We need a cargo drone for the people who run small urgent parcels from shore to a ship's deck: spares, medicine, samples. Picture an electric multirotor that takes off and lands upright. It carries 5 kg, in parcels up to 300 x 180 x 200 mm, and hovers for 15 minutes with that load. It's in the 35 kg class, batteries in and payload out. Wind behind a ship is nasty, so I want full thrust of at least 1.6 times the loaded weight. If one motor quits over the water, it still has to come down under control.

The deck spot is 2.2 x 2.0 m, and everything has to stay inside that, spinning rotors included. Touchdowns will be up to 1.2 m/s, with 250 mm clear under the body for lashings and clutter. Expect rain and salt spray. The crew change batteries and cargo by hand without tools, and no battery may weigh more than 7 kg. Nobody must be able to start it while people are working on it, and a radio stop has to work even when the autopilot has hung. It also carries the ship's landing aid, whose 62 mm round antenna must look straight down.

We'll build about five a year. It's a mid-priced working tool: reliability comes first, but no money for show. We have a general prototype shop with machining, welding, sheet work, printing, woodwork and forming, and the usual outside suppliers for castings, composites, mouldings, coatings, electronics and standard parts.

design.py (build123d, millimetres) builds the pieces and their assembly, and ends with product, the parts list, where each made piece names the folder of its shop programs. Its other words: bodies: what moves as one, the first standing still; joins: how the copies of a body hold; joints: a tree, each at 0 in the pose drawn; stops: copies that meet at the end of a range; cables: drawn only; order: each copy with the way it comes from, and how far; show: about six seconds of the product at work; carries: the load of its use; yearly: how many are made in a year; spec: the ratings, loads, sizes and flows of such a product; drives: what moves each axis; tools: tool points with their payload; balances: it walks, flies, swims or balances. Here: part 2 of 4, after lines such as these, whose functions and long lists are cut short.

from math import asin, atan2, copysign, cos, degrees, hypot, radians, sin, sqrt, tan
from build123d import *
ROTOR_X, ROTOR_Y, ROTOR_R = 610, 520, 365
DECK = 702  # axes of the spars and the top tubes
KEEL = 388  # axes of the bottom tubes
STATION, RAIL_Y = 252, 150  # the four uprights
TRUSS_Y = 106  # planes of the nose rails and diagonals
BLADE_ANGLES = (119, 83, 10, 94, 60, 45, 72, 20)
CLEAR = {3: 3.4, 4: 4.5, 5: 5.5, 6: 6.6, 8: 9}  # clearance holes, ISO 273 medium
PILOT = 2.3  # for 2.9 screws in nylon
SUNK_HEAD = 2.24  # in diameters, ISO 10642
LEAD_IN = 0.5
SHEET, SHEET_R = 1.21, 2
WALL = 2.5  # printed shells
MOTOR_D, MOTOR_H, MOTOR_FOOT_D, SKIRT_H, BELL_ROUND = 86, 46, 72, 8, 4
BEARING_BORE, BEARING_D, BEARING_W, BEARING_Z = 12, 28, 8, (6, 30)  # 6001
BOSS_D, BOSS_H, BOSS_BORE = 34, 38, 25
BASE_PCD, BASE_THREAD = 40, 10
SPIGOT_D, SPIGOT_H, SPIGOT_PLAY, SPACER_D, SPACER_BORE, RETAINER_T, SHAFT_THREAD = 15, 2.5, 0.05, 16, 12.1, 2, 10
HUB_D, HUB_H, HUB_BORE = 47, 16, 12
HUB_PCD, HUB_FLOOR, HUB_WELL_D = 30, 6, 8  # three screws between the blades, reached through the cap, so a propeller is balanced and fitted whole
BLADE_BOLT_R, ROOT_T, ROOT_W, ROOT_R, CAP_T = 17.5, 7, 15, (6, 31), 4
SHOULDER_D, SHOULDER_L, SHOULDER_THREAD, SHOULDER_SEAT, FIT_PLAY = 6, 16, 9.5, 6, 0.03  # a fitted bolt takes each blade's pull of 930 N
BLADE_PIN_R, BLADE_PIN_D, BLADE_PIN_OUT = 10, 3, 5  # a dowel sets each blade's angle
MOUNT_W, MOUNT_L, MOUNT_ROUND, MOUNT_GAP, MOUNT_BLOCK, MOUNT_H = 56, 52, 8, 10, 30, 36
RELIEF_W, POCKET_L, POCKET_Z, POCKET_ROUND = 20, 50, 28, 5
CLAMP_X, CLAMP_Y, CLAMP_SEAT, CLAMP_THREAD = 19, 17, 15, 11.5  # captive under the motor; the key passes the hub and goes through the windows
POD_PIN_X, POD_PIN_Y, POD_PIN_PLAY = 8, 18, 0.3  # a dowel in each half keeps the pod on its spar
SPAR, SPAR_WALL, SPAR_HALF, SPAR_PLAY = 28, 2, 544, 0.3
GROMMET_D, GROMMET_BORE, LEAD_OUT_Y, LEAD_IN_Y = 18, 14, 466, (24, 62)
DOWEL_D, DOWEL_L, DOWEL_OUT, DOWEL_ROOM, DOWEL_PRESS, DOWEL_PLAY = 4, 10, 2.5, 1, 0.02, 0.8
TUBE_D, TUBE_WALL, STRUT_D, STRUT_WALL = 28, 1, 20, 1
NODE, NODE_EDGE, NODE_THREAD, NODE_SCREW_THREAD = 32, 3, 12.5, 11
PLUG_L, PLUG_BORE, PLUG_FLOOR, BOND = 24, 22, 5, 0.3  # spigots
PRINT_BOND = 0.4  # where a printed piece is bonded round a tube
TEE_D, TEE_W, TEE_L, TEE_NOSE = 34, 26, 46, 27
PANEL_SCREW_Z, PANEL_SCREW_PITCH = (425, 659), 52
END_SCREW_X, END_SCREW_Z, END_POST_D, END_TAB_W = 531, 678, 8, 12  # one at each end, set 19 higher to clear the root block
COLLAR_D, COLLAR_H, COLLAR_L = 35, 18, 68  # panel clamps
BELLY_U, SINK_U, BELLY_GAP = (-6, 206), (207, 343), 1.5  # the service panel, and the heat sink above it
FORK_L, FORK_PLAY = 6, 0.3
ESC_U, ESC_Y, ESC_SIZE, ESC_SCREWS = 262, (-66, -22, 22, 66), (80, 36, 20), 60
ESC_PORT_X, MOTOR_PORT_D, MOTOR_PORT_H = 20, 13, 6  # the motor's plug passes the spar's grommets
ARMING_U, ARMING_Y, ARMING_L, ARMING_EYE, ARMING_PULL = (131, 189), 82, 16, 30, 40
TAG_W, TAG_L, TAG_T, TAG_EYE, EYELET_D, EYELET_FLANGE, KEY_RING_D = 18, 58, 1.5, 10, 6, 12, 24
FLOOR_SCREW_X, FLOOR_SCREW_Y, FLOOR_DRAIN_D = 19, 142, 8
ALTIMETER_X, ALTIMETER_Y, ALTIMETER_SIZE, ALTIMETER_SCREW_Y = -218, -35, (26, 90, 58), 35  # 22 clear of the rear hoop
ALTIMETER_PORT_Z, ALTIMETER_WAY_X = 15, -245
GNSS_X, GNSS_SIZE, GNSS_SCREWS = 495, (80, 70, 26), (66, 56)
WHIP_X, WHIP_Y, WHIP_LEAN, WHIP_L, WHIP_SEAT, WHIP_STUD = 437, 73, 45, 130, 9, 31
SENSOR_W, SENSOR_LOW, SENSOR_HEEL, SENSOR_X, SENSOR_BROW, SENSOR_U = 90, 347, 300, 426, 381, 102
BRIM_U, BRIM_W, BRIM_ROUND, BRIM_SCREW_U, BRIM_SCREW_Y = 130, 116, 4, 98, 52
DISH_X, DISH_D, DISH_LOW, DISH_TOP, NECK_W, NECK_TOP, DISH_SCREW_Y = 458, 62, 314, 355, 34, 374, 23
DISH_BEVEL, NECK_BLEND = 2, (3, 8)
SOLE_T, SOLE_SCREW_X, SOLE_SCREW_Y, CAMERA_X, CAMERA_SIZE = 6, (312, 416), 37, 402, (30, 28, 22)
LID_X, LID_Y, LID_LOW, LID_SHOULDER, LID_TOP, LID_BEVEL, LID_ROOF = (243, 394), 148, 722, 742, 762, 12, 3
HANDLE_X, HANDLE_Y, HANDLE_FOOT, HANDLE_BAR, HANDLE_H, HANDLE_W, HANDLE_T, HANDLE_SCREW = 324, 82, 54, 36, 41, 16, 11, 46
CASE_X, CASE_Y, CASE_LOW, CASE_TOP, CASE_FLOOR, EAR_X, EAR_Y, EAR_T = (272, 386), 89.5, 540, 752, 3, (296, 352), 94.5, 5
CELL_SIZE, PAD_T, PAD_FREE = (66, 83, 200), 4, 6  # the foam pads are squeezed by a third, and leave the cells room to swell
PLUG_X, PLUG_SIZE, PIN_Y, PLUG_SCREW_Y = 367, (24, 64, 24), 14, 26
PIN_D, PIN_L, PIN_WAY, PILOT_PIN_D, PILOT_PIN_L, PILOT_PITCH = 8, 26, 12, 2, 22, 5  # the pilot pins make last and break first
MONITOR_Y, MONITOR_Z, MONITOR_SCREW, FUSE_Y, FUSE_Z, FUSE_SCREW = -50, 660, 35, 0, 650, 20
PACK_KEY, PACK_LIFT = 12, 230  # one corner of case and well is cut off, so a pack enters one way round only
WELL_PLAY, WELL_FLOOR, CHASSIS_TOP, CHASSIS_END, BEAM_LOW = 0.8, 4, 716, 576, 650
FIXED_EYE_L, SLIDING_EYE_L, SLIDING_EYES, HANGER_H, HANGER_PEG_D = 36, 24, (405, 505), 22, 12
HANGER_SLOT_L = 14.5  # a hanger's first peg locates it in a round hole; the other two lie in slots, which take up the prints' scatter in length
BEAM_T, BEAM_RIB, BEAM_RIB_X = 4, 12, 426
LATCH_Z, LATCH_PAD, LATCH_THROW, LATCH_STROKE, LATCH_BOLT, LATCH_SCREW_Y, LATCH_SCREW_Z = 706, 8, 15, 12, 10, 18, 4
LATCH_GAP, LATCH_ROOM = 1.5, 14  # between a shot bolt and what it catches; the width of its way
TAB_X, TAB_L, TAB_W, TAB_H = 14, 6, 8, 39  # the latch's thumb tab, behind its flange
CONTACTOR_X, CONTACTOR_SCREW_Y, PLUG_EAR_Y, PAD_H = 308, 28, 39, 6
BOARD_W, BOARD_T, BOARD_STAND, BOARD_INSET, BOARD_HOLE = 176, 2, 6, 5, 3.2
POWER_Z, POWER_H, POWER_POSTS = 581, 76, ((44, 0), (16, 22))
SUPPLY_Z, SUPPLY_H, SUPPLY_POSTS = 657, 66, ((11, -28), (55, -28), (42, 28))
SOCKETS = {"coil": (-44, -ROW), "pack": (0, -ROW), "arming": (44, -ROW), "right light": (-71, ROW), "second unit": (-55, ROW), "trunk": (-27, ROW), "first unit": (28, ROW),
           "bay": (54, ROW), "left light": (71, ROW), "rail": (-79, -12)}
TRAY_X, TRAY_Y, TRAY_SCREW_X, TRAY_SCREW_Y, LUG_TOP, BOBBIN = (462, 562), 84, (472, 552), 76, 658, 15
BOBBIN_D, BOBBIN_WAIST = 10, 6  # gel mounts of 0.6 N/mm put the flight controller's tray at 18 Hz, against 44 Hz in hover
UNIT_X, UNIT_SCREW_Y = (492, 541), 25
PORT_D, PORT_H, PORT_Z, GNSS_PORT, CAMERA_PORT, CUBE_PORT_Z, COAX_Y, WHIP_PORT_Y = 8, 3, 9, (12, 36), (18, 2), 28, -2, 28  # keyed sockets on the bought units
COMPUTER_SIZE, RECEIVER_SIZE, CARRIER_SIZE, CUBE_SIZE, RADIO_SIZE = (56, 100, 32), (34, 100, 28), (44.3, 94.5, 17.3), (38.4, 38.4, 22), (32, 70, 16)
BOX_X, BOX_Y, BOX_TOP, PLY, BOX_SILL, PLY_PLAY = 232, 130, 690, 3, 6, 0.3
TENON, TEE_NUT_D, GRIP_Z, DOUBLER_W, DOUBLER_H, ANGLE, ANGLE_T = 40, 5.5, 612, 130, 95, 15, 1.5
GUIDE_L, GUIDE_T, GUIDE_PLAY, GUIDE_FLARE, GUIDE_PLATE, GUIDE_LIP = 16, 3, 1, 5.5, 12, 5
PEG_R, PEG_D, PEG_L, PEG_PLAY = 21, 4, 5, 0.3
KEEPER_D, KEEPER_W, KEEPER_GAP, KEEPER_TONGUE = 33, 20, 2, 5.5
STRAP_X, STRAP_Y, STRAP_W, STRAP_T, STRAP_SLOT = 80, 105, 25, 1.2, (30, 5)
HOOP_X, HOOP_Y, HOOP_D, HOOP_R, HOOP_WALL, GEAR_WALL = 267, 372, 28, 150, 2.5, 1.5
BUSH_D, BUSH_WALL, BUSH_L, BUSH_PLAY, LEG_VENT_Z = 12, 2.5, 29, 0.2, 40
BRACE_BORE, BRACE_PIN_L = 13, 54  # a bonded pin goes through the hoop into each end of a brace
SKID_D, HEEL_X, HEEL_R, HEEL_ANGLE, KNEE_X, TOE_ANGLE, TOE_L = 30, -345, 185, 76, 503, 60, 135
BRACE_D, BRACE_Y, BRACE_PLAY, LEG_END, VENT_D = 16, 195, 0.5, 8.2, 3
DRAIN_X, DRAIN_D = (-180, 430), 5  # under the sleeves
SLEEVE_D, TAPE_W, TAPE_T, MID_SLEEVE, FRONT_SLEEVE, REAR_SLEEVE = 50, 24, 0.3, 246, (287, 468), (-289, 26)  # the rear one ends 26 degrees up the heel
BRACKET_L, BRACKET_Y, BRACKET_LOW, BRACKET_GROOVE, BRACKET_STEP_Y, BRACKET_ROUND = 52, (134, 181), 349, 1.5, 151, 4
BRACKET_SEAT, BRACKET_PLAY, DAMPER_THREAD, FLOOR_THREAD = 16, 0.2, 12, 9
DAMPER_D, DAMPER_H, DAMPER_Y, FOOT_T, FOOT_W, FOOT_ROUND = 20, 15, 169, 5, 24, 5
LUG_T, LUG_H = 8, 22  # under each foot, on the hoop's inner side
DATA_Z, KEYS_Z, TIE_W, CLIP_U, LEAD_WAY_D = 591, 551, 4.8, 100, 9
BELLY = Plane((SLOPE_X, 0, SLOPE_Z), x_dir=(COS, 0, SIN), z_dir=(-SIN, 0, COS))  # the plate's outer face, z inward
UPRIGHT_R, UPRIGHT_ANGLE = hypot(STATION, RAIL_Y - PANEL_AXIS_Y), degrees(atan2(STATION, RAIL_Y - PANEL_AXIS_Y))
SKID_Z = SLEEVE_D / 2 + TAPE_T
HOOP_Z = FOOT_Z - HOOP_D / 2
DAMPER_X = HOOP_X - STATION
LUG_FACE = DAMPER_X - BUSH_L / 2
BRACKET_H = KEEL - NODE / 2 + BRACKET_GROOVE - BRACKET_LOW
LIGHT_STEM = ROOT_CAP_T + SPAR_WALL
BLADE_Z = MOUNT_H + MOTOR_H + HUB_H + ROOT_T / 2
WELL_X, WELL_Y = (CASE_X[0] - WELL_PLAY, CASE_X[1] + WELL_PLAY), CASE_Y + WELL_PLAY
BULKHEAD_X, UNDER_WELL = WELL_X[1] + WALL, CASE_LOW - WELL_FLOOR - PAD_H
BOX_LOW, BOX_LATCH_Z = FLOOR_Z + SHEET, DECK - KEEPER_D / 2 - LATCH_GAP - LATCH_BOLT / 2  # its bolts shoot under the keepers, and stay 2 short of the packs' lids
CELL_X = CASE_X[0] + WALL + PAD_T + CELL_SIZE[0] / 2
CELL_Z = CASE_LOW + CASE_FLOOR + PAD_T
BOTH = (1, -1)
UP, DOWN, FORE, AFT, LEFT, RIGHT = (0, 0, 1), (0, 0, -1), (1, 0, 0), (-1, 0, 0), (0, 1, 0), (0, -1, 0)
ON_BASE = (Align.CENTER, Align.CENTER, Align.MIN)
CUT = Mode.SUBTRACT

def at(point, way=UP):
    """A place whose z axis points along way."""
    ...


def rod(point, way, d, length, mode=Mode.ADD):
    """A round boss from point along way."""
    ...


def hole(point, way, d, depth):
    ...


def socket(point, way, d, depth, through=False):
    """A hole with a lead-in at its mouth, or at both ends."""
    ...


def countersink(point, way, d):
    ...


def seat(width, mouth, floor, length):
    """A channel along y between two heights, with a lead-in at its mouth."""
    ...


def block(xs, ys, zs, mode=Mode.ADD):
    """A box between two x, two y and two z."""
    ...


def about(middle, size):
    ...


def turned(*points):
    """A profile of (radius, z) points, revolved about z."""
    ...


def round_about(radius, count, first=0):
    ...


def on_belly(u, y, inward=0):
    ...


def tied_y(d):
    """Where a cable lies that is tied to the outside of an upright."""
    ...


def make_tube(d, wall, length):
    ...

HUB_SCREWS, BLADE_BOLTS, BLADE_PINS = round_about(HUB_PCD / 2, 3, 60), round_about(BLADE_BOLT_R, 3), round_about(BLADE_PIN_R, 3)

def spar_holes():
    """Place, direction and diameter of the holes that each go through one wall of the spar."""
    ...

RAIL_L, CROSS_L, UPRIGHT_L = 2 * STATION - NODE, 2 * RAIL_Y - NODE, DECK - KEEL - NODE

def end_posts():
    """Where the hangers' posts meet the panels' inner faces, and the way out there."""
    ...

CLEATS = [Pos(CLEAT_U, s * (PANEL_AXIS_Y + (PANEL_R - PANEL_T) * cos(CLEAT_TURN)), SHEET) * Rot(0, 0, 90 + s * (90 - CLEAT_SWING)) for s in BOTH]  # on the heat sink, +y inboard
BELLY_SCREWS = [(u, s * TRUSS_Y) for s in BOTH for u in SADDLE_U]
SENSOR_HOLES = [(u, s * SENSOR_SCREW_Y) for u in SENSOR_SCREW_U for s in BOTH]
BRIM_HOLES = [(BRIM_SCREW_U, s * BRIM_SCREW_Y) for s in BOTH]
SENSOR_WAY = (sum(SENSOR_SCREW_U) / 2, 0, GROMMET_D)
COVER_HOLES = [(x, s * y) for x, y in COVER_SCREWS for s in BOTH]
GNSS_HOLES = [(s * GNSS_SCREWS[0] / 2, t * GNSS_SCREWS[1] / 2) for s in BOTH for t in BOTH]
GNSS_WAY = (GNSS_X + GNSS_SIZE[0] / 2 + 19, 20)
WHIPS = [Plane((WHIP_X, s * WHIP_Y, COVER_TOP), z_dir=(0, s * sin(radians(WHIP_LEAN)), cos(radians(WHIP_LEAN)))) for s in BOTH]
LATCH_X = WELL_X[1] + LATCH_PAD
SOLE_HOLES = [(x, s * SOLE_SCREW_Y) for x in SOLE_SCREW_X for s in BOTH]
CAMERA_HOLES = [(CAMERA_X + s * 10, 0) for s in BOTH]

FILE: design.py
def make_sensor_mount():
    foot, peak = on_belly(BELLY_U[0], 0), on_belly(SENSOR_U, 0)
    with BuildPart() as mount:
        with BuildSketch(Plane.XZ) as side:
            Polygon((foot.X, foot.Z), (SENSOR_HEEL, SENSOR_LOW), (SENSOR_X, SENSOR_LOW), (SENSOR_X, SENSOR_BROW), (peak.X, peak.Z), align=None)
        extrude(amount=SENSOR_W / 2, both=True)
        with BuildSketch(BELLY), Locations(((BELLY_U[0] + BRIM_U) / 2, 0)):
            RectangleRounded(BRIM_U - BELLY_U[0], BRIM_W, BRIM_ROUND)
        extrude(amount=-WALL)
        rod((DISH_X, 0, DISH_LOW), UP, DISH_D, DISH_TOP - DISH_LOW)
        chamfer(mount.edges().filter_by(GeomType.CIRCLE).filter_by_position(Axis.Z, DISH_TOP, DISH_TOP), DISH_BEVEL)
        with Locations((DISH_X, 0, DISH_TOP)):
            Cone(NECK_W / 2 + NECK_BLEND[0], NECK_W / 2 - 1, NECK_BLEND[1], align=ON_BASE)
        block((SENSOR_X, DISH_X), about(0, NECK_W), (SENSOR_LOW, NECK_TOP))
        rod((DISH_X, 0, DISH_TOP), UP, NECK_W, NECK_TOP - DISH_TOP)
        extrude(offset(side.sketch, -WALL, kind=Kind.INTERSECTION, mode=Mode.PRIVATE), SENSOR_W / 2 - WALL, both=True, mode=CUT)
        block((SOLE_SCREW_X[0] + 5, SOLE_SCREW_X[1] + 4), about(0, 2 * SOLE_SCREW_Y - 10), about(SENSOR_LOW, 2 * WALL), CUT)
        hole((DISH_X, 0, DISH_LOW), UP, DISH_D - 2 * WALL, DISH_TOP - DISH_LOW - 3)
        block((SENSOR_X - WALL, DISH_X + 8), about(0, 14), (DISH_TOP, NECK_TOP - WALL), CUT)  # the antenna's cable way
        hole((DISH_X, 0, DISH_LOW), UP, 14, NECK_TOP - DISH_LOW - WALL)
        for u, y in SENSOR_HOLES:
            rod(on_belly(u, y), -BELLY.z_dir, 11, 12)
            hole(on_belly(u, y), -BELLY.z_dir, 5, 10)
        for u, y in BRIM_HOLES:
            hole(on_belly(u, y), -BELLY.z_dir, CLEAR[3], WALL)
        hole(on_belly(*SENSOR_WAY[:2]), -BELLY.z_dir, GROMMET_D + 4, WALL)
        for x, y in SOLE_HOLES:
            rod((x, y, SENSOR_LOW), UP, 8, 11)
            hole((x, y, SENSOR_LOW), UP, PILOT, 11)
        for s in BOTH:
            hole((DISH_X, s * DISH_SCREW_Y, DISH_TOP), DOWN, CLEAR[3], 3)
    return mount.part


SOLE_X = (SENSOR_HEEL + 2, SENSOR_X - 2)
SOLE_CUTS = [(*p, CLEAR[3]) for p in SOLE_HOLES + CAMERA_HOLES] + [(CAMERA_X, 0, 8)]


def make_sensor_plate():
    with BuildPart() as plate:
        with BuildSketch():
            with Locations((sum(SOLE_X) / 2, 0)):
                RectangleRounded(SOLE_X[1] - SOLE_X[0], SENSOR_W, 3)
        extrude(amount=SOLE_T)
        for x, y, d in SOLE_CUTS:
            hole((x, y, 0), UP, d, SOLE_T)
    return plate.part


def make_tag():
    with BuildPart() as tag:
        with BuildSketch():
            with Locations((0, TAG_EYE - TAG_L / 2)):
                RectangleRounded(TAG_W, TAG_L, 2)
            Circle(EYELET_D / 2, mode=CUT)
        extrude(amount=TAG_T)
    return tag.part


# ---------------------------------------------------------------- chassis, packs and cargo box

def board_holes(height, posts):
    return [(s * u, v) for u, v in (*[(BOARD_W / 2 - BOARD_INSET, t * (height / 2 - BOARD_INSET)) for t in BOTH], *posts) for s in BOTH]


POWER_HOLES, SUPPLY_HOLES = board_holes(POWER_H, POWER_POSTS), board_holes(SUPPLY_H, SUPPLY_POSTS)
BOARD_SCREWS = [(u, z + v) for z, holes in ((POWER_Z, POWER_HOLES), (SUPPLY_Z, SUPPLY_HOLES)) for u, v in holes]
UNDER_SCREWS = [(x, s * y) for x, y in ((PLUG_X, PLUG_EAR_Y), (CONTACTOR_X, CONTACTOR_SCREW_Y)) for s in BOTH]
TRAY_HOLES = [(x, s * TRAY_SCREW_Y) for x in TRAY_SCREW_X for s in BOTH]
UNIT_HOLES = [(x, s * UNIT_SCREW_Y) for x in UNIT_X for s in BOTH]


def window(plane, xs, ys, depth):
    with BuildSketch(plane) as opening:
        with Locations((sum(xs) / 2, sum(ys) / 2)):
            RectangleRounded(abs(xs[1] - xs[0]), abs(ys[1] - ys[0]), 8)
    extrude(opening.sketch, depth, both=True, mode=CUT)


def keyed_plan(z, grown):
    """The pack case's plan, grown all round."""
    (x0, x1), y, key = (CASE_X[0] - grown, CASE_X[1] + grown), CASE_Y + grown, PACK_KEY + grown * (2 - sqrt(2))
    with BuildSketch(Plane.XY.offset(z)) as plan:
        Polygon((x0, -y), (x1, -y), (x1, y - key), (x1 - key, y), (x0, y), align=None)
    return plan.sketch


EYES = [(STATION + TEE_L, STATION + TEE_L + FIXED_EYE_L), *[about(x, SLIDING_EYE_L) for x in SLIDING_EYES]]


def make_chassis():
    # Battery well, bulkhead for the boards, and two beams for tray and cover
    outer, low = WELL_Y + WALL, CASE_LOW - WELL_FLOOR
    with BuildPart() as chassis:
        block((WELL_X[0] - WALL, BULKHEAD_X), about(0, 2 * outer), (low, CHASSIS_TOP))
        for s in BOTH:
            block((BULKHEAD_X, CHASSIS_END), (s * (outer - BEAM_T), s * outer), (BEAM_LOW, CHASSIS_TOP))
            block((BEAM_RIB_X, CHASSIS_END), (s * (outer - BEAM_RIB), s * outer), (BEAM_LOW, BEAM_LOW + WALL))
            with BuildSketch(Plane((0, s * outer, DECK), x_dir=FORE, z_dir=(0, -s, 0))):
                with Locations((sum(EYES[0]) / 2, 0)):
                    Circle((HANGER_PEG_D + PEG_PLAY) / 2)
                with Locations([(x, 0) for x in SLIDING_EYES]):
                    SlotOverall(HANGER_SLOT_L, HANGER_PEG_D + PEG_PLAY)
            extrude(amount=WALL, mode=CUT)
        block((WELL_X[1], LATCH_X), about(0, 50), (LATCH_Z - 11, CHASSIS_TOP))
        for x, y in COVER_HOLES:
            block(about(x, 12), (y - 6 * y / abs(y), WELL_Y * y / abs(y)), (CHASSIS_TOP - 12, CHASSIS_TOP))
            hole((x, y, CHASSIS_TOP), DOWN, 4, 9)
        for x, y in TRAY_HOLES:
            block(about(x, 14), (y - 7 * y / abs(y), WELL_Y * y / abs(y)), (BEAM_LOW, LUG_TOP))
            hole((x, y, LUG_TOP), DOWN, 4, LUG_TOP - BEAM_LOW)
        extrude(keyed_plan(CASE_LOW, WELL_PLAY), CHASSIS_TOP - CASE_LOW, mode=CUT)
        loft([keyed_plan(CHASSIS_TOP - 3, WELL_PLAY), keyed_plan(CHASSIS_TOP, WELL_PLAY + 1)], mode=CUT)  # lead-in for the pack
        window(Plane.XZ, (WELL_X[0] + 20, WELL_X[1] - 20), (CASE_LOW + 22, DECK - 30), outer + 1)
        for s in BOTH:
            window(Plane.YZ.offset(WELL_X[0]), (s * 10, s * (WELL_Y - 18)), (CASE_LOW + 22, DECK - 30), WALL + 1)
            window(Plane.XY.offset(CASE_LOW), (WELL_X[0] + 16, WELL_X[1] - 40), (s * 42, s * (WELL_Y - 14)), WELL_FLOOR + 1)
            hole((LATCH_X, s * LATCH_SCREW_Y, LATCH_Z + LATCH_SCREW_Z), AFT, 5, LATCH_PAD)
        for y in (PIN_Y, 0, -PIN_Y):  # plus, the pilot pins, minus
            hole((PLUG_X, y, low), UP, PIN_WAY, WELL_FLOOR)
        block((WELL_X[0] - WALL, WELL_X[0]), about(0, KEEPER_W + PRINT_BOND), about(DECK - (KEEPER_D - KEEPER_TONGUE) / 2, KEEPER_TONGUE + PRINT_BOND), CUT)
        block((WELL_X[1], LATCH_X), about(0, LATCH_BOLT + 1), about(LATCH_Z, LATCH_BOLT + 1), CUT)
        for y, z in BOARD_SCREWS:
            rod((BULKHEAD_X, y, z), FORE, 7, BOARD_STAND)
            hole((WELL_X[1], y, z), FORE, PILOT, WALL + BOARD_STAND)
        for x, y in UNDER_SCREWS:
            rod((x, y, low), DOWN, 10, PAD_H)
            hole((x, y, CASE_LOW), DOWN, PILOT, WELL_FLOOR + PAD_H)
    return chassis.part


def make_left_hanger():
    # Pegged and bonded to the chassis, it carries it on a nose rail by three closed eyes: the first butts on the tee and is bonded,
    # and the others slide as the nylon grows. Its post holds the side panel's end
    inner, (point, normal) = WELL_Y + WALL, end_posts()[0]
    root = Vector(point) - Vector(normal) * (point[1] - inner) / normal[1]
    with BuildPart() as hanger:
        block((EYES[0][0], root.X), (inner, inner + WALL), about(DECK, HANGER_H))
        block(about(root.X, END_TAB_W), (inner, inner + WALL), (root.Z - END_TAB_W / 2, DECK + HANGER_H / 2))
        rod(point, -Vector(normal), END_POST_D, (root - Vector(point)).length - WALL / 2)
        hole(point, -Vector(normal), 4, 9)
        for start, end in EYES:
            block((start, end), (inner, TRUSS_Y), about(DECK, HANGER_H))
            rod((start, TRUSS_Y, DECK), FORE, STRUT_D + PRINT_BOND + 2 * WALL, end - start)
            socket((start, TRUSS_Y, DECK), FORE, STRUT_D + PRINT_BOND, end - start, through=True)
            rod(((start + end) / 2, inner, DECK), RIGHT, HANGER_PEG_D, WALL - PEG_PLAY)
    return hanger.part


def make_right_hanger():
    with BuildPart() as hanger:
        mirror(make_left_hanger(), Plane.XZ)
    return hanger.part


def make_board(height, holes):
    # The bare board
    with BuildPart() as board:
        Box(BOARD_W, height, BOARD_T, align=ON_BASE)
        for x, y in holes:
            hole((x, y, 0), UP, BOARD_HOLE, BOARD_T)
    return board.part


def make_power_board():
    return make_board(POWER_H, POWER_HOLES)


def make_supply_board():
    return make_board(SUPPLY_H, SUPPLY_HOLES)


def make_tray():
    # Carries the avionics on four rubber mounts
    with BuildPart() as tray:
        with BuildSketch():
            with Locations((sum(TRAY_X) / 2, 0)):
                RectangleRounded(TRAY_X[1] - TRAY_X[0], 2 * TRAY_Y, 6)
        extrude(amount=SHEET)
        for x, y in TRAY_HOLES + UNIT_HOLES:
            hole((x, y, 0), UP, CLEAR[3], SHEET)
    return tray.part


EARS = [(x, s * EAR_Y) for x in EAR_X for s in BOTH]
HANDLE_HOLES = [(HANDLE_X + t * HANDLE_SCREW, s * HANDLE_Y) for s in BOTH for t in BOTH]
CASE_SCREWS = ([((PLUG_X, s * PLUG_SCREW_Y, CASE_LOW), DOWN) for s in BOTH] + [((CASE_X[1], MONITOR_Y, MONITOR_Z + s * MONITOR_SCREW), FORE) for s in BOTH]
               + [((CASE_X[1], FUSE_Y, FUSE_Z + s * FUSE_SCREW), FORE) for s in BOTH])


def make_pack_case():
    # Two cell blocks stand behind a partition; fuse, monitor and socket lie before it
    partition, bevel = CELL_X + CELL_SIZE[0] / 2, CASE_TOP - LID_SHOULDER + 2
    with BuildPart() as case:
        extrude(keyed_plan(CASE_LOW, 0), CASE_TOP - CASE_LOW)
        chamfer(case.edges().group_by(Axis.Z)[0], WALL)  # finds the well, and pushes the latch back
        split(bisect_by=Plane((CASE_X[1] - bevel, 0, CASE_TOP), z_dir=(1, 0, 1)), keep=Keep.BOTTOM)  # clears the lid's bevel
        extrude(keyed_plan(CASE_LOW + CASE_FLOOR, -WALL), CASE_TOP - CASE_LOW, mode=CUT)
        block((partition, partition + 2), about(0, 2 * CASE_Y - WALL), (CASE_LOW + 1, DECK))
        for y in (PIN_Y, 0, -PIN_Y):  # plus, the pilot pins, minus
            hole((PLUG_X, y, CASE_LOW), UP, PIN_WAY, CASE_FLOOR)
        block((CASE_X[1] - 13, CASE_X[1] - 1), about(0, LATCH_ROOM + 6), (LATCH_Z - 13, LATCH_Z + 9))
        block((CASE_X[1] - 11, CASE_X[1]), about(0, LATCH_ROOM), about(LATCH_Z, LATCH_BOLT + 2 * LATCH_GAP), CUT)  # the latch's pocket
        for x, y in EARS:
            block(about(x, 22), ((CASE_Y - 1) * y / abs(y), y + 5 * y / abs(y)), (CASE_TOP - EAR_T, CASE_TOP))
            hole((x, y, CASE_TOP), DOWN, CLEAR[4], EAR_T)
        for point, out in CASE_SCREWS:
            hole(point, -Vector(out), CLEAR[3], CASE_FLOOR)
            countersink(point, -Vector(out), 3)
    return case.part


def lid_plan(z, inset):
    return Face(Wire.make_polygon([(LID_X[0] + inset, inset - LID_Y, z), (LID_X[1] - inset, inset - LID_Y, z), (LID_X[1] - inset, LID_Y - inset, z), (LID_X[0] + inset, LID_Y - inset, z)]))


def make_pack_lid():
    under = LID_TOP - LID_ROOF
    with BuildPart() as lid:
        loft([lid_plan(LID_LOW, 0), lid_plan(LID_SHOULDER, 0), lid_plan(LID_TOP, LID_BEVEL)], ruled=True)
        fillet([e for e in lid.edges() if abs(e.start_point().Z - e.end_point().Z) > 1], 3)
        loft([lid_plan(LID_LOW, WALL), lid_plan(LID_SHOULDER - 1, WALL), lid_plan(under, LID_BEVEL + 1)], ruled=True, mode=CUT)
        for x, y in EARS:
            rod((x, y, CASE_TOP), UP, 11, under - CASE_TOP)
            hole((x, y, CASE_TOP), UP, 5, 8)
        block(about(CELL_X, 50), about(0, 130), (CELL_Z + CELL_SIZE[2] + PAD_T, under))  # holds the cells down
        block(about(CELL_X, 44), about(0, 124), (CELL_Z + CELL_SIZE[2] + PAD_T, under), CUT)
        for x, y in HANDLE_HOLES:
            hole((x, y, under), UP, CLEAR[4], LID_ROOF)
    return lid.part


def make_handle():
    with BuildPart() as handle:
        with BuildSketch(Plane.XZ) as side:
            Polygon((-HANDLE_FOOT - 2, 0), (HANDLE_FOOT + 2, 0), (HANDLE_BAR, HANDLE_H), (-HANDLE_BAR, HANDLE_H), align=None)
            fillet(side.vertices().group_by(Axis.Y)[-1], 16)
            with BuildSketch(mode=CUT) as opening:
                Polygon((16 - HANDLE_FOOT, 0), (HANDLE_FOOT - 16, 0), (HANDLE_BAR - 4, HANDLE_H - HANDLE_T), (4 - HANDLE_BAR, HANDLE_H - HANDLE_T), align=None)
                fillet(opening.vertices().group_by(Axis.Y)[-1], 10)
        extrude(amount=HANDLE_W / 2, both=True)
        fillet([e for e in handle.edges() if abs(abs(e.center().Y) - HANDLE_W / 2) < 0.01 and e.center().Z > 1], 3)
        for s in BOTH:
            hole((s * HANDLE_SCREW, 0, 0), UP, 5, 9)
    return handle.part


def make_cell_pad():
    # Under, over, behind and beside the cells; drawn at its free thickness
    with BuildPart() as pad:
        Box(CELL_SIZE[0], 2 * CELL_SIZE[1], PAD_FREE, align=ON_BASE)
    return pad.part


BOX_H = BOX_TOP - BOX_LOW
WALL_TENONS = [BOX_H * k / 8 for k in (1, 3, 5, 7)]
FLOOR_TENONS_X, FLOOR_TENONS_Y = (-160, 0, 160), (-65, 65)


def mortises(places):
    with Locations([(p, BOX_SILL + PLY / 2, 0) for p in places]):
        Box(TENON + 2 * PLY_PLAY, PLY + PLY_PLAY, 3 * PLY, mode=CUT)


def make_box_side():
    with BuildPart() as side:
        block(about(0, 2 * BOX_X), (0, BOX_H), (0, PLY))
        with Locations([(s * BOX_X, h, 0) for s in BOTH for h in WALL_TENONS]):
            Box(2 * PLY, TENON + 2 * PLY_PLAY, 3 * PLY, mode=CUT)
        mortises(FLOOR_TENONS_X)
    return side.part


def box_fittings(nut_d):
    """The bolt's way, and the holes for the latch's nuts and the handle's screws."""
    latch = BOX_LATCH_Z - BOX_LOW
    block(about(0, LATCH_ROOM), (latch - LATCH_ROOM / 2, BOX_H), (0, PLY), CUT)
    for s in BOTH:
        hole((s * LATCH_SCREW_Y, latch - LATCH_SCREW_Z, 0), UP, nut_d, PLY)
        hole((s * HANDLE_SCREW, GRIP_Z - BOX_LOW, 0), UP, CLEAR[4], PLY)


def make_box_end():
    with BuildPart() as end:
        block(about(0, 2 * (BOX_Y - PLY)), (0, BOX_H), (0, PLY))
        for h in WALL_TENONS:
            block(about(0, 2 * BOX_Y), about(h, TENON), (0, PLY))
        mortises(FLOOR_TENONS_Y)
        box_fittings(TEE_NUT_D)
    return end.part


def make_box_doubler():
    # Backs latch and handle; both lie inside the box, so no finger passes the cross tube
    with BuildPart() as doubler:
        block(about(0, DOUBLER_W), (BOX_H - DOUBLER_H, BOX_H), (0, PLY))
        box_fittings(TEE_NUT_D + 2 * PLY_PLAY)
    return doubler.part


def make_box_floor():
    with BuildPart() as floor:
        block(about(0, 2 * (BOX_X - PLY)), about(0, 2 * (BOX_Y - PLY)), (0, PLY))
        for x in FLOOR_TENONS_X:
            block(about(x, TENON), about(0, 2 * BOX_Y), (0, PLY))
        for y in FLOOR_TENONS_Y:
            block(about(0, 2 * BOX_X), about(y, TENON), (0, PLY))
        with BuildSketch(), GridLocations(2 * STRAP_X, 2 * STRAP_Y, 2, 2):
            SlotOverall(*STRAP_SLOT)
        extrude(amount=PLY, mode=CUT)
    return floor.part


ANGLE_L = BOX_H - BOX_SILL - PLY


def make_box_corner():
    with BuildPart() as corner:
        block((0, ANGLE), (0, ANGLE_T), (0, ANGLE_L))
        block((0, ANGLE_T), (0, ANGLE), (0, ANGLE_L))
    return corner.part


def make_box_guide():
    # From the upright's foot. The box's corner slides down its angle, which flares at the top. Two lips key it on the bottom node,
    # and its two bonded plates set the panel clamps' height and turn
    inner, half, node = BOX_X - STATION + GUIDE_PLAY, (NODE + FORK_PLAY) / 2 + WALL, (NODE + FORK_PLAY) / 2
    back, tip, shelves = inner + GUIDE_T, inner - GUIDE_L, [z - COLLAR_H / 2 - KEEL - NODE / 2 for z in PANEL_SCREW_Z]
    with BuildPart() as guide:
        for z, flare in ((0, 0), (shelves[1] + COLLAR_H, 0), (UPRIGHT_L - 1, GUIDE_FLARE)):
            with BuildSketch(Plane((flare, flare, z))):
                Polygon((inner, inner), (inner, tip), (back, tip), (back, back), (tip, back), (tip, inner), align=None)
        loft(ruled=True)
        for z in shelves:
            with BuildSketch(Plane.XY.offset(z)):
                Polygon((inner, inner), (inner, inner - 8), (back, inner - 8), (0, -half), (half, -half), (half, half), (-half, half), (-half, 0), (inner - 8, back), (inner - 8, inner), align=None)
            extrude(amount=-GUIDE_PLATE)
            socket((0, 0, z), DOWN, TUBE_D + PRINT_BOND, GUIDE_PLATE, through=True)
            rod((*round_about(PEG_R, 1, 45)[0], z), UP, PEG_D, PEG_L)
        block((node, half), about(0, NODE - 4 * NODE_EDGE), (-GUIDE_LIP, 0))
        block(about(0, NODE - 4 * NODE_EDGE), (node, half), (-GUIDE_LIP, 0))
    return guide.part


def make_box_keeper():
    """Bonded round a top cross tube, with its tongue in the chassis. The box's bolt rides down its slope and shoots under its foot."""
    r, foot, tongue = KEEPER_D / 2, BOX_X + KEEPER_GAP - STATION, WELL_X[0] - PRINT_BOND - STATION
    with BuildPart() as keeper:
        with BuildSketch(Plane.XZ):
            Circle(r)
            Polygon((foot, -r), (tongue, -r), (tongue, KEEPER_TONGUE - r), (0, KEEPER_TONGUE - r), (-r * cos(radians(30)), r / 2), (foot, 0), align=None)
        extrude(amount=KEEPER_W / 2, both=True)
        socket((0, -KEEPER_W / 2, 0), LEFT, TUBE_D + PRINT_BOND, KEEPER_W, through=True)
    return keeper.part


# ---------------------------------------------------------------- landing gear

def swept_tube(path, d, wall):
    with BuildSketch(Plane(path @ 0, z_dir=path % 0)) as section:
        Circle(d / 2)
        Circle(d / 2 - wall, mode=CUT)
    sweep(section.sketch, path)


def make_hoop():
    """z = 0 is the skids' axis."""
    top = HOOP_Z - SKID_Z
    with BuildPart() as hoop:
        with BuildLine() as path:
            FilletPolyline((0, -HOOP_Y, LEG_END), (0, -HOOP_Y, top), (0, HOOP_Y, top), (0, HOOP_Y, LEG_END), radius=HOOP_R)
        swept_tube(path.wire(), HOOP_D, HOOP_WALL)
        for s in BOTH:
            hole((-HOOP_D, s * HOOP_Y, 0), FORE, SKID_D, 2 * HOOP_D)
            hole((-HOOP_D, s * DAMPER_Y, top), FORE, BUSH_D + BUSH_PLAY, 2 * HOOP_D)
            hole((-HOOP_D, s * BRACE_Y, top), FORE, BRACE_BORE, 2 * HOOP_D)
            hole((0, s * HOOP_Y, LEG_VENT_Z), (0, -s, 0), VENT_D, HOOP_D)
    return hoop.part


def make_hoop_bush():
    # Bonded across the hoop, so that the screw clamps solid metal
    return make_tube(BUSH_D, BUSH_WALL, BUSH_L)


def heel_point(angle):
    return HEEL_X - HEEL_R * sin(radians(angle)), 0, HEEL_R * (1 - cos(radians(angle)))


MITRE = Plane((KNEE_X, 0, 0), z_dir=(cos(radians(TOE_ANGLE / 2)), 0, sin(radians(TOE_ANGLE / 2))))
SKID_BLANK_X = KNEE_X + 10


def make_skid():
    with BuildPart() as skid:
        with BuildLine() as path:
            Line((SKID_BLANK_X, 0, 0), heel_point(0))
            ThreePointArc(heel_point(0), heel_point(HEEL_ANGLE / 2), heel_point(HEEL_ANGLE))
        swept_tube(path.wire(), SKID_D, GEAR_WALL)
        split(bisect_by=MITRE, keep=Keep.BOTTOM)
        for x in DRAIN_X:
            hole((x, -SKID_D, 0), LEFT, DRAIN_D, 2 * SKID_D)
    return skid.part


def make_toe():
    """Along x from the knee."""
    with BuildPart() as toe:
        rod((-SKID_D, 0, 0), FORE, SKID_D, TOE_L + SKID_D)
        hole((-SKID_D, 0, 0), FORE, SKID_D - 2 * GEAR_WALL, TOE_L + SKID_D)
        split(bisect_by=Plane((0, 0, 0), z_dir=(MITRE.z_dir.X, 0, -MITRE.z_dir.Z)))
    return toe.part


BRACE_HALF = HOOP_X - 11


def make_brace():
    with BuildPart() as brace:
        rod((-BRACE_HALF, 0, 0), FORE, BRACE_D, 2 * BRACE_HALF)
        hole((-BRACE_HALF, 0, 0), FORE, BRACE_BORE, 2 * BRACE_HALF)
        for s in BOTH:
            hole((s * HOOP_X, -BRACE_D, 0), LEFT, HOOP_D + BRACE_PLAY, 2 * BRACE_D)
        hole((0, 0, 0), DOWN, VENT_D, BRACE_D)
    return brace.part


def make_brace_pin():
    r, c = (BRACE_BORE - BOND) / 2, LEAD_IN
    with BuildPart() as pin:
        turned((0, 0), (r, 0), (r, BRACE_PIN_L - c), (r - c, BRACE_PIN_L), (0, BRACE_PIN_L))
    return pin.part


def make_foot():
    """The hoop bears on the plate, under a sunk screw, and is screwed to the lug."""
    with BuildPart() as foot:
        with BuildSketch():
            RectangleRounded(BRACKET_L, FOOT_W, FOOT_ROUND)
        extrude(amount=FOOT_T)
        block((LUG_FACE - LUG_T, LUG_FACE), about(0, FOOT_W), (-LUG_H, 0))
        chamfer(foot.edges().filter_by(Axis.Y).group_by(Axis.Z)[0], LEAD_IN)
        for s in BOTH:
            hole((s * DAMPER_X, 0, 0), UP, CLEAR[6], FOOT_T)
        countersink((DAMPER_X, 0, 0), UP, 6)
        hole((LUG_FACE, 0, -HOOP_D / 2), AFT, 6, LUG_T)
    return foot.part

def make_gear_bracket():
    """From its underside, on the upright's axis."""
    ys = [y - RAIL_Y for y in BRACKET_Y]
    with BuildPart() as bracket:
        with BuildSketch(), Locations((0, sum(ys) / 2)):
            RectangleRounded(BRACKET_L, ys[1] - ys[0], BRACKET_ROUND)
        extrude(amount=BRACKET_H)
        seat(NODE + BRACKET_PLAY, BRACKET_H, BRACKET_H - BRACKET_GROOVE, BRACKET_L)
        block(about(0, BRACKET_L), (ys[0], BRACKET_STEP_Y - RAIL_Y), (0, BOX_LOW - BRACKET_LOW), CUT)
        hole((0, 0, 0), UP, CLEAR[8], BRACKET_H)
        hole((0, 0, 0), UP, 14, BRACKET_SEAT)
        for s in BOTH:
            hole((s * DAMPER_X, DAMPER_Y - RAIL_Y, 0), UP, 6, DAMPER_THREAD)
            hole((s * FLOOR_SCREW_X, FLOOR_SCREW_Y - RAIL_Y, 0), UP, 4, BOX_LOW - BRACKET_LOW + FLOOR_THREAD)
    return bracket.part


def make_middle_sleeve():
    return make_tube(SLEEVE_D, (SLEEVE_D - SKID_D) / 2, 2 * MID_SLEEVE)


def make_front_sleeve():
    return make_tube(SLEEVE_D, (SLEEVE_D - SKID_D) / 2, FRONT_SLEEVE[1] - FRONT_SLEEVE[0])


def make_rear_sleeve():
    with BuildPart() as sleeve:
        with BuildLine() as path:
            Line((REAR_SLEEVE[0], 0, 0), heel_point(0))
            ThreePointArc(heel_point(0), heel_point(REAR_SLEEVE[1] / 2), heel_point(REAR_SLEEVE[1]))
        swept_tube(path.wire(), SLEEVE_D, (SLEEVE_D - SKID_D) / 2)
    return sleeve.part


# ---------------------------------------------------------------- bought parts

CAP_HEADS, BUTTON_HEADS, KEYS = {3: 5.5, 4: 7, 5: 8.5, 6: 10, 8: 13}, {3: 5.7, 4: 7.6, 5: 9.5, 6: 10.5}, {3: 2, 4: 2.5, 5: 3, 6: 4, 8: 5}


def hex_socket(top, flats, depth):
    with BuildSketch(Plane.XY.offset(top)) as key:
        RegularPolygon(flats / 2, 6, major_radius=False)
    extrude(key.sketch, -depth, mode=CUT)


def make_cap_screw(d, length):
    with BuildPart() as screw:
        turned((0, -length), (d / 2, -length), (d / 2, 0), (CAP_HEADS[d] / 2, 0), (CAP_HEADS[d] / 2, d), (0, d))
        hex_socket(d, KEYS[d] * 1.25, d / 2)
    return screw.part


def make_button_screw(d, length):
    r, h = BUTTON_HEADS[d] / 2, 0.55 * d
    with BuildPart() as screw:
        turned((0, -length), (d / 2, -length), (d / 2, 0), (r, 0), (r, 0.15 * h), (0.9 * r, 0.4 * h), (0.4 * r, h), (0, h))
        hex_socket(h, KEYS[d] * 0.9, d / 3)
    return screw.part


def make_shoulder_screw():
    r, end = (SHOULDER_D - FIT_PLAY) / 2, -SHOULDER_L - SHOULDER_THREAD
    with BuildPart() as screw:
        turned((0, end), (2.5, end), (2.5, -SHOULDER_L), (r, -SHOULDER_L), (r, 0), (5, 0), (5, 2), (4, 3), (0, 3))
        hex_socket(3, 3, 2)
    return screw.part


def make_sunk_screw(d, length):
    with BuildPart() as screw:
        turned((0, -length), (d / 2, -length), (d / 2, (1 - SUNK_HEAD) * d / 2), (SUNK_HEAD * d / 2, 0), (0, 0))
        hex_socket(0, KEYS[d] * 0.9, d / 3)
    return screw.part


def make_tapping_screw(length):
    with BuildPart() as screw:
        turned((0, -length), (0.3, -length), (1.45, 2.3 - length), (1.45, 0), (2.75, 0), (2.75, 1.4), (1.8, 2.4), (0, 2.4))
    return screw.part


def make_insert(d, length):
    with BuildPart() as insert:
        turned((d / 2, -length), (d / 2 + 0.5, -length), (d / 2 + 0.5, 0), (d / 2, 0))
    return insert.part


def make_thin_nut(d, flats, height):
    with BuildPart() as nut:
        with BuildSketch():
            RegularPolygon(flats / 2, 6, major_radius=False)
            Circle(d / 2, mode=CUT)
        extrude(amount=height)
    return nut.part


def make_lock_nut(d, flats, body, height):
    with BuildPart() as nut:
        add(make_thin_nut(d, flats, body))
        turned((d / 2, body), (0.47 * flats, body), (0.4 * flats, height), (d / 2, height))
    return nut.part


def make_cable_ties(d):
    """One tie round an upright, and one through it round a cable along x."""
    with BuildPart() as ties:
        rod((0, 0, -TIE_W / 2), UP, TUBE_D + 2, TIE_W)
        rod((-TIE_W / 2, tied_y(d) - RAIL_Y, 0), FORE, d + 2.6, TIE_W)
        hole((0, 0, -TIE_W), UP, TUBE_D, 2 * TIE_W)
        hole((-TIE_W, tied_y(d) - RAIL_Y, 0), FORE, d + 0.4, 2 * TIE_W)
    return ties.part


def make_cable_clip():
    with BuildPart() as clip:
        Box(19, 19, 3, align=ON_BASE)
        block(about(0, TIE_W), about(0, 4), (0, ESC_SIZE[2] / 2))
        rod((-TIE_W / 2, 0, ESC_SIZE[2] / 2), FORE, 10, TIE_W)
        hole((-TIE_W, 0, ESC_SIZE[2] / 2), FORE, 8, 2 * TIE_W)
    return clip.part


def make_tee_nut():
    with BuildPart() as nut:
        turned((2, 1), (7, 1), (7, 0), (TEE_NUT_D / 2, 0), (TEE_NUT_D / 2, -2 * PLY), (2, -2 * PLY))
    return nut.part


def make_dowel(d):
    with BuildPart() as dowel:
        Cylinder(d / 2, DOWEL_L, align=ON_BASE)
        chamfer(dowel.edges().filter_by(GeomType.CIRCLE), 0.4)
    return dowel.part


def make_grommet(wall, d=GROMMET_D, inside=GROMMET_BORE):
    r, bore = d / 2, inside / 2
    with BuildPart() as grommet:
        turned((bore, 1.5), (r + 1.5, 1.5), (r + 1.5, 0), (r, 0), (r, -wall), (r + 1, -wall), (r, -wall - 1.5), (bore, -wall - 1.5))
    return grommet.part


def make_spar_plug():
    with BuildPart() as plug:
        Box(SPAR, SPAR, 2, align=ON_BASE)
        block(about(0, SPAR - 2 * SPAR_WALL), about(0, SPAR - 2 * SPAR_WALL), (-12, 0))
        block(about(0, SPAR - 8), about(0, SPAR - 8), (-12, 0), CUT)
    return plug.part


def make_skid_plug():
    r = SKID_D / 2 - GEAR_WALL + 0.25  # squeezed in the bore
    with BuildPart() as plug:
        turned((0, 2), (SKID_D / 2 - 1, 2), (SKID_D / 2, 0), (r, 0), (r, -4), (r - 1, -5), (r - 3, -5), (r - 3, 0), (0, 0))
    return plug.part


def make_bobbin(d, height, thread, stud, depth):
    """A rubber mount with a stud at z < 0 and a tapped hole in its top."""
    with BuildPart() as bobbin:
        Cylinder(d / 2, height, align=ON_BASE)
        rod((0, 0, 0), DOWN, thread, stud)
        hole((0, 0, height), DOWN, thread, depth)
    return bobbin.part


def make_gel_mount():
    r, waist = BOBBIN_D / 2, BOBBIN_WAIST / 2
    with BuildPart() as mount:
        add(make_bobbin(BOBBIN_D, BOBBIN, 3, 5, 5))
        with BuildSketch(Plane.XZ) as groove:
            Polygon((r, 1), (r, BOBBIN - 5), (waist, BOBBIN - 6), (waist, 2), align=None)
        revolve(groove.sketch, Axis.Z, mode=CUT)
    return mount.part


def make_strap():
    """Drawn tight on the empty floor, whose underside is z = 0."""
    half = STRAP_Y - STRAP_SLOT[1] / 2
    with BuildPart() as strap:
        block(about(0, STRAP_W), about(0, 2 * (half + STRAP_T)), (-STRAP_T, PLY + STRAP_T))
        block(about(0, STRAP_W), about(0, 2 * half), (0, PLY), CUT)
        block(about(0, STRAP_W + 8), (half - 60, half - 20), (PLY + STRAP_T, PLY + STRAP_T + 12))  # the buckle
    return strap.part


def make_unit(length, width, height, taps=(), ports=(), corner=2):
    """A cased unit that stands on z = 0, with M3 holes in its underside and sockets for its leads."""
    with BuildPart() as unit:
        Box(length, width, height, align=ON_BASE)
        fillet(unit.edges().filter_by(Axis.Z), corner)
        for x, y in taps:
            hole((x, y, 0), UP, 3, 8)
        for point, out in ports:
            rod(point, out, PORT_D, PORT_H)
    return unit.part


ESC_TAPS, UNIT_TAPS = [(s * ESC_SCREWS / 2, 0) for s in BOTH], [(0, s * UNIT_SCREW_Y) for s in BOTH]
MONITOR_TAPS, FUSE_TAPS = [(s * MONITOR_SCREW, 0) for s in BOTH], [(s * FUSE_SCREW, 0) for s in BOTH]
ALTIMETER_TAPS = [(0, s * ALTIMETER_SCREW_Y) for s in BOTH]


def first_ports(length, width, height):
    return [((-length / 2, SOCKETS["first unit"][0], PORT_Z), AFT), ((0, width / 2, PORT_Z), LEFT), ((*GNSS_PORT, height), UP)]


def second_ports(width):
    return [((0, s * width / 2, PORT_Z), (0, s, 0)) for s in BOTH]


def make_radio():
    return make_unit(*RADIO_SIZE, UNIT_TAPS, second_ports(RADIO_SIZE[1]) + [((0, s * WHIP_PORT_Y, RADIO_SIZE[2]), UP) for s in BOTH])


def make_landing_receiver():
    return make_unit(*RECEIVER_SIZE, UNIT_TAPS, second_ports(RECEIVER_SIZE[1]) + [((RECEIVER_SIZE[0] / 2, COAX_Y, PORT_Z), FORE)])


def make_esc():
    """Its flat base gives off the heat. The motor's lead and the bus plug in; its own two supply wires end in an XT60 plug."""
    with BuildPart() as esc:
        add(make_unit(*ESC_SIZE, ESC_TAPS, [((ESC_PORT_X, 0, ESC_SIZE[2]), UP)]))
        rod((ESC_SIZE[0] / 2, 0, ESC_SIZE[2] / 2), FORE, MOTOR_PORT_D, MOTOR_PORT_H)
    return esc.part


def make_flight_controller():
    with BuildPart() as controller:
        add(make_unit(*CARRIER_SIZE, UNIT_TAPS, first_ports(*CARRIER_SIZE)))
        with Locations((0, 0, CARRIER_SIZE[2])):
            Box(*CUBE_SIZE, align=ON_BASE)
        rod((CUBE_SIZE[0] / 2, 0, CUBE_PORT_Z), FORE, PORT_D, PORT_H)
    return controller.part


def make_computer():
    with BuildPart() as computer:
        add(make_unit(*COMPUTER_SIZE, UNIT_TAPS, first_ports(*COMPUTER_SIZE) + [((*CAMERA_PORT, COMPUTER_SIZE[2]), UP)]))
        with Locations((0, 0, COMPUTER_SIZE[2])), GridLocations(6, 0, 8, 1):
            Box(3.5, COMPUTER_SIZE[1], 16, mode=CUT)
    return computer.part


def make_gnss():
    length, width, height = GNSS_SIZE
    with BuildPart() as gnss:
        Box(length, width, height, align=ON_BASE)
        fillet(gnss.edges().filter_by(Axis.Z), 6)
        chamfer(gnss.edges().group_by(Axis.Z)[-1], 1.5)
        rod((length / 2, GNSS_WAY[1], 12), FORE, 9, 8)
        for x, y in GNSS_HOLES:
            hole((x, y, 0), UP, CLEAR[3], height)
            hole((x, y, height), DOWN, 6.5, 2)
    return gnss.part


def make_whip():
    """The end of the stud is its coaxial socket."""
    with BuildPart() as whip:
        turned((0, -WHIP_STUD), (3, -WHIP_STUD), (3, 0), (5, 0), (5, 24), (4.5, 28), (3.5, WHIP_L - 2), (2, WHIP_L), (0, WHIP_L))
    return whip.part


def make_light():
    with BuildPart() as light:
        Cylinder(10, 7, align=ON_BASE)
        fillet(light.edges().group_by(Axis.Z)[-1], 5)
        rod((0, 0, 0), DOWN, DOWEL_D - 0.2, LIGHT_STEM)  # the lead leaves by it
    return light.part


DISH_H = DISH_TOP - 3 - DISH_LOW


def make_landing_antenna():
    """z = 0 is its top; the radome lies under the mount's rim."""
    r = DISH_D / 2 - WALL - 0.3
    with BuildPart() as dish:
        turned((0, 0), (r, 0), (r, -DISH_H - 0.3), (DISH_D / 2, -DISH_H - 0.3), (DISH_D / 2 - 1, -DISH_H - 4), (0, -DISH_H - 4))
        for s in BOTH:
            hole((0, s * DISH_SCREW_Y, 0), DOWN, 3, 8)
    return dish.part


def make_camera():
    with BuildPart() as camera:
        add(make_unit(*CAMERA_SIZE, [(x - CAMERA_X, y) for x, y in CAMERA_HOLES]))
        rod((0, 0, CAMERA_SIZE[2]), UP, 14, 3)
    return camera.part


def make_altimeter():
    with BuildPart() as altimeter:
        add(make_unit(*ALTIMETER_SIZE, ALTIMETER_TAPS, [((-ALTIMETER_SIZE[0] / 2, ALTIMETER_Y, ALTIMETER_PORT_Z), AFT)]))
        for s in BOTH:
            hole((0, s * 20, ALTIMETER_SIZE[2]), DOWN, 20, 2)
    return altimeter.part


PILOT_PINS = [(s * PILOT_PITCH / 2, t * PILOT_PITCH / 2) for s in BOTH for t in BOTH]


def make_pack_socket():
    with BuildPart() as body:
        add(make_unit(*PLUG_SIZE, [(0, s * PLUG_SCREW_Y) for s in BOTH]))
        for s in BOTH:
            socket((0, s * PIN_Y, 0), UP, PIN_D + 0.05, 16)
        for x, y in PILOT_PINS:
            socket((x, y, 0), UP, PILOT_PIN_D + 0.05, 12)
    return body.part


def make_pack_plug():
    """z = 0 is the face of its ears; the floating pins stand up through the well's floor."""
    with BuildPart() as plug:
        block(about(0, PLUG_SIZE[0]), about(0, PLUG_SIZE[1] - 4), (-20, 0))
        block(about(0, 14), about(0, 2 * PLUG_EAR_Y + 12), (-3, 0))
        for s in BOTH:
            with Locations((0, s * PIN_Y, 0)):
                Cylinder(PIN_D / 2, PIN_L, align=ON_BASE)
            hole((0, s * PLUG_EAR_Y, 0), DOWN, CLEAR[3], 3)
        chamfer(plug.edges().group_by(Axis.Z)[-1], 1)
        for x, y in PILOT_PINS:
            rod((x, y, 0), UP, PILOT_PIN_D, PILOT_PIN_L)
    return plug.part


def make_contactor():
    with BuildPart() as contactor:
        with BuildSketch():
            SlotCenterToCenter(2 * CONTACTOR_SCREW_Y, 14, rotation=90)
        extrude(amount=-3)
        rod((0, 0, 0), DOWN, 42, 46)
        for s in BOTH:
            rod((0, s * 11, -46), DOWN, 10, 14)
            hole((0, s * CONTACTOR_SCREW_Y, 0), DOWN, CLEAR[3], 3)
    return contactor.part


def make_latch_body():
    """The flange lies on x = 0, and the bolt shoots toward -x. A catch inside holds it drawn back until its tab is pressed again, which frees both hands."""
    with BuildPart() as body:
        block((0, 6), about(0, 2 * LATCH_SCREW_Y + 10), (-7, 9))
        block((0, 54), about(0, 16), (-7, 8))
        block((0, 52), about(0, LATCH_BOLT + 0.2), about(0, LATCH_BOLT + 0.2), CUT)
        block((TAB_X, TAB_X + TAB_L + LATCH_STROKE), about(0, TAB_W + 0.4), (0, 9), CUT)
        for s in BOTH:
            hole((0, s * LATCH_SCREW_Y, LATCH_SCREW_Z), FORE, CLEAR[4], 6)
    return body.part


def make_latch_bolt():
    h = LATCH_BOLT / 2
    with BuildPart() as bolt:
        with BuildSketch(Plane.XZ):
            Polygon((-LATCH_THROW, -h), (28, -h), (28, h), (LATCH_BOLT - 0.5 - LATCH_THROW, h), (-LATCH_THROW, 0.5 - h), align=None)  # a ramp of 45 degrees
        extrude(amount=h, both=True)
        block((TAB_X, TAB_X + TAB_L), about(0, TAB_W), (0, TAB_H))
        hole((TAB_X + TAB_L / 2, 0, TAB_H), DOWN, 3, 8)
    return bolt.part


def make_arming_socket():
    """A safety switch, open while the tagged pin sits in its detent. z = 0 is the plate's outer face."""
    with BuildPart() as body:
        turned((4.05, -4), (8, -4), (8, 0), (6, 0), (6, ARMING_L), (0, ARMING_L), (0, 8), (4.05, 8))
    return body.part


def make_arming_plug():
    with BuildPart() as plug:
        turned((0, 7.5), (3, 7.5), (4, 6.5), (4, -4), (6, -4), (6, 8 - ARMING_EYE), (0, 8 - ARMING_EYE))
        rod((0, -1, -ARMING_EYE + 2), LEFT, 13, 2)
        hole((0, -1, -ARMING_EYE), LEFT, 5, 2)
    return plug.part


def make_eyelet():
    # As set: the barrel is rolled over its washer.
    r, rim = EYELET_D / 2, EYELET_FLANGE / 2
    with BuildPart() as eyelet:
        turned((r - 0.5, -0.4), (rim, -0.4), (rim, 0), (r, 0), (r, TAG_T), (rim, TAG_T), (rim, TAG_T + 0.4), (r - 0.5, TAG_T + 0.4))
    return eyelet.part


def make_key_ring():
    with BuildPart() as ring:
        Torus(KEY_RING_D / 2, 0.7)
    return ring.part


# ---------------------------------------------------------------- where each copy lies

ENDS = [Location(), Rot(0, 0, 180)]  # front, rear
CORNERS = [(end, s) for end in ENDS for s in BOTH]  # front left, front right, rear right, rear left
FLIP = Rot(180, 0, 0)


def within(frames, *places):
    return [frame * place for frame in frames for place in places]


def at_corners(places):
    """places(s) gives the places in the front corner on side s."""
    return [end * place for end, s in CORNERS for place in places(s)]


def way(place, local=UP):
    return [round(v, 5) for v in (place * Pos(*local)).position - place.position]


def bell_turn(k):
    """The turn of drive k's bell that parks its blades, with its windows over the base's."""
    pod = 180 * (k // 2 in (0, 3))
    turn = pod + 180 - BLADE_ANGLES[k] if k % 2 else BLADE_ANGLES[k] - pod
    return min((turn, turn + 120, turn + 240), key=lambda a: abs((a + 45) % 90 - 45))


PODS = at_corners(lambda s: [Pos(ROTOR_X, s * ROTOR_Y, DECK) * Rot(0, 0, 90 + 90 * s)])  # +y points inboard
MOUNTS = within(PODS, Location(), Rot(0, 180, 0))  # upper, lower
MOTORS = within(MOUNTS, Pos(0, 0, MOUNT_H))
BELLS = [motor * Rot(0, 0, bell_turn(k)) for k, motor in enumerate(MOTORS)]
HUBS = within(BELLS, Pos(0, 0, MOTOR_H))
CLOCKWISE, ANTICLOCKWISE = (0, 3, 4, 7), (1, 2, 5, 6)
SPARS = within(ENDS, Pos(ROTOR_X, 0, DECK))
ROOTS = at_corners(lambda s: [Pos(ROTOR_X, s * TRUSS_Y, DECK)])
ROOT_CAPS = within(ROOTS, Pos(0, 0, SPAR / 2))
TOP_NODES = at_corners(lambda s: [Pos(STATION, s * RAIL_Y, DECK) * Rot(0, 0, 45 * (s - 1))])
BOTTOM_NODES = at_corners(lambda s: [Pos(STATION, s * RAIL_Y, KEEL) * Rot(0, 0, 45 * (s + 1)) * FLIP])
CLAMPS = at_corners(lambda s: [Pos(STATION, s * RAIL_Y, z) * Rot(0, 0, 90 - s * (90 + UPRIGHT_ANGLE)) for z in PANEL_SCREW_Z])
BELLIES = within(ENDS, BELLY.location)
SPIGOTS = within(TOP_NODES + BOTTOM_NODES, *[at(Vector(out) * NODE / 2, out) for out in (AFT, RIGHT, DOWN)])
SADDLE_POSTS = within(BELLIES, *[Pos(u, y) for u, y in BELLY_SCREWS])
PANEL_CLEATS = within(BELLIES, *CLEATS)
ARMING = within(BELLIES[1:], *[Pos(u, ARMING_Y) for u in ARMING_U])
RING_DROP = KEY_RING_D / 2 + 1.7  # from one eye to the middle of the ring that hangs in it
KEY_RINGS = [Pos((place * Pos(0, 0, -ARMING_EYE)).position - Vector(0, 0, RING_DROP)) for place in ARMING]
TAGS = within(KEY_RINGS, Pos(0, TAG_T / 2, -RING_DROP) * Rot(90, 0, 0))
BRACKETS = at_corners(lambda s: [Pos(STATION, s * RAIL_Y, BRACKET_LOW) * Rot(0, 0, 90 - 90 * s)])
SKIDS = [Pos(0, s * HOOP_Y, SKID_Z) for s in BOTH]
TOE = Pos(KNEE_X, 0, 0) * Rot(0, -TOE_ANGLE, 0)
PACK_LATCHES = within(ENDS, Pos(LATCH_X, 0, LATCH_Z))
BOX_LATCHES = within(ENDS, Pos(BOX_X - 2 * PLY, 0, BOX_LATCH_Z) * Rot(0, 180, 0))
BOX_HANDLES = within(ENDS, Plane((BOX_X - 2 * PLY, 0, GRIP_Z), x_dir=LEFT, z_dir=AFT).location)
TRAYS = within(ENDS, Pos(0, 0, LUG_TOP + BOBBIN))
WHIP_SEATS = within(ENDS[1:], *[whip.location for whip in WHIPS])


def blades(drives):
    return [Pos(MOUNTS[k].position + Vector(0, 0, BLADE_Z * (-1) ** k)) * Rot(0, 0, BLADE_ANGLES[k] + a) for k in drives for a in (0, 120, 240)]


def on_heel(angle):
    return at(heel_point(angle), (-cos(radians(angle)), 0, sin(radians(angle))))


def on_bulkhead(z):
    return Plane((BULKHEAD_X + BOARD_STAND, 0, z), x_dir=LEFT, z_dir=FORE).location


def in_case(y, z):
    return Plane((CASE_X[1] - WALL, y, z), x_dir=UP, z_dir=AFT).location


PLACES = {
    "Motor mount": MOUNTS, "Motor base": MOTORS, "Stator": MOTORS, "Winding": MOTORS, "Magnet ring": BELLS, "Bell": BELLS, "Motor shaft": BELLS, "Hub": HUBS,
    "Bearing outer ring": within(MOTORS, *[Pos(0, 0, z) for z in BEARING_Z]),
    "Bearing inner ring": within(MOTORS, *[Pos(0, 0, z) for z in BEARING_Z]),
    "Shaft spacer": within(BELLS, Pos(0, 0, BOSS_H)),
    "Bearing sleeve": within(BELLS, Pos(0, 0, BEARING_Z[0] + BEARING_W)),
    "Retainer": within(BELLS, at((0, 0, BEARING_Z[0]), DOWN)),
    "Retainer screw": within(BELLS, at((0, 0, BEARING_Z[0] - RETAINER_T), DOWN)),
    "Motor screw": within(MOUNTS, *[at((x, y, POCKET_Z), DOWN) for x, y in round_about(BASE_PCD / 2, 4)]),
    "Clamp screw": within(MOUNTS, *[Pos(s * CLAMP_X, s * CLAMP_Y, CLAMP_SEAT) for s in BOTH]),
    "Hub screw": within(HUBS, *[Pos(x, y, HUB_FLOOR) for x, y in HUB_SCREWS]),
    "Blade dowel": within(HUBS, *[Pos(x, y, HUB_H + BLADE_PIN_OUT - DOWEL_L) for x, y in BLADE_PINS]),
    "Pod dowel": within(MOUNTS, Pos(POD_PIN_X, POD_PIN_Y, SPAR / 2 - DOWEL_OUT)),
    "Clockwise blade": blades(CLOCKWISE), "Anticlockwise blade": blades(ANTICLOCKWISE),
    "Hub cap": within(HUBS, Pos(0, 0, HUB_H + ROOT_T)),
    "Blade screw": within(HUBS, *[Pos(x, y, HUB_H + ROOT_T + CAP_T) for x, y in BLADE_BOLTS]),
    "Spar": SPARS,
    "Grommet": within(SPARS, *[at(point, -Vector(into)) for point, into, d in spar_holes() if d == GROMMET_D]),
    "Spar plug": within(SPARS, *[Pos(0, s * SPAR_HALF) * Rot(-90 * s, 0, 0) for s in BOTH]),
    "Root block": ROOTS, "Root cap": ROOT_CAPS,
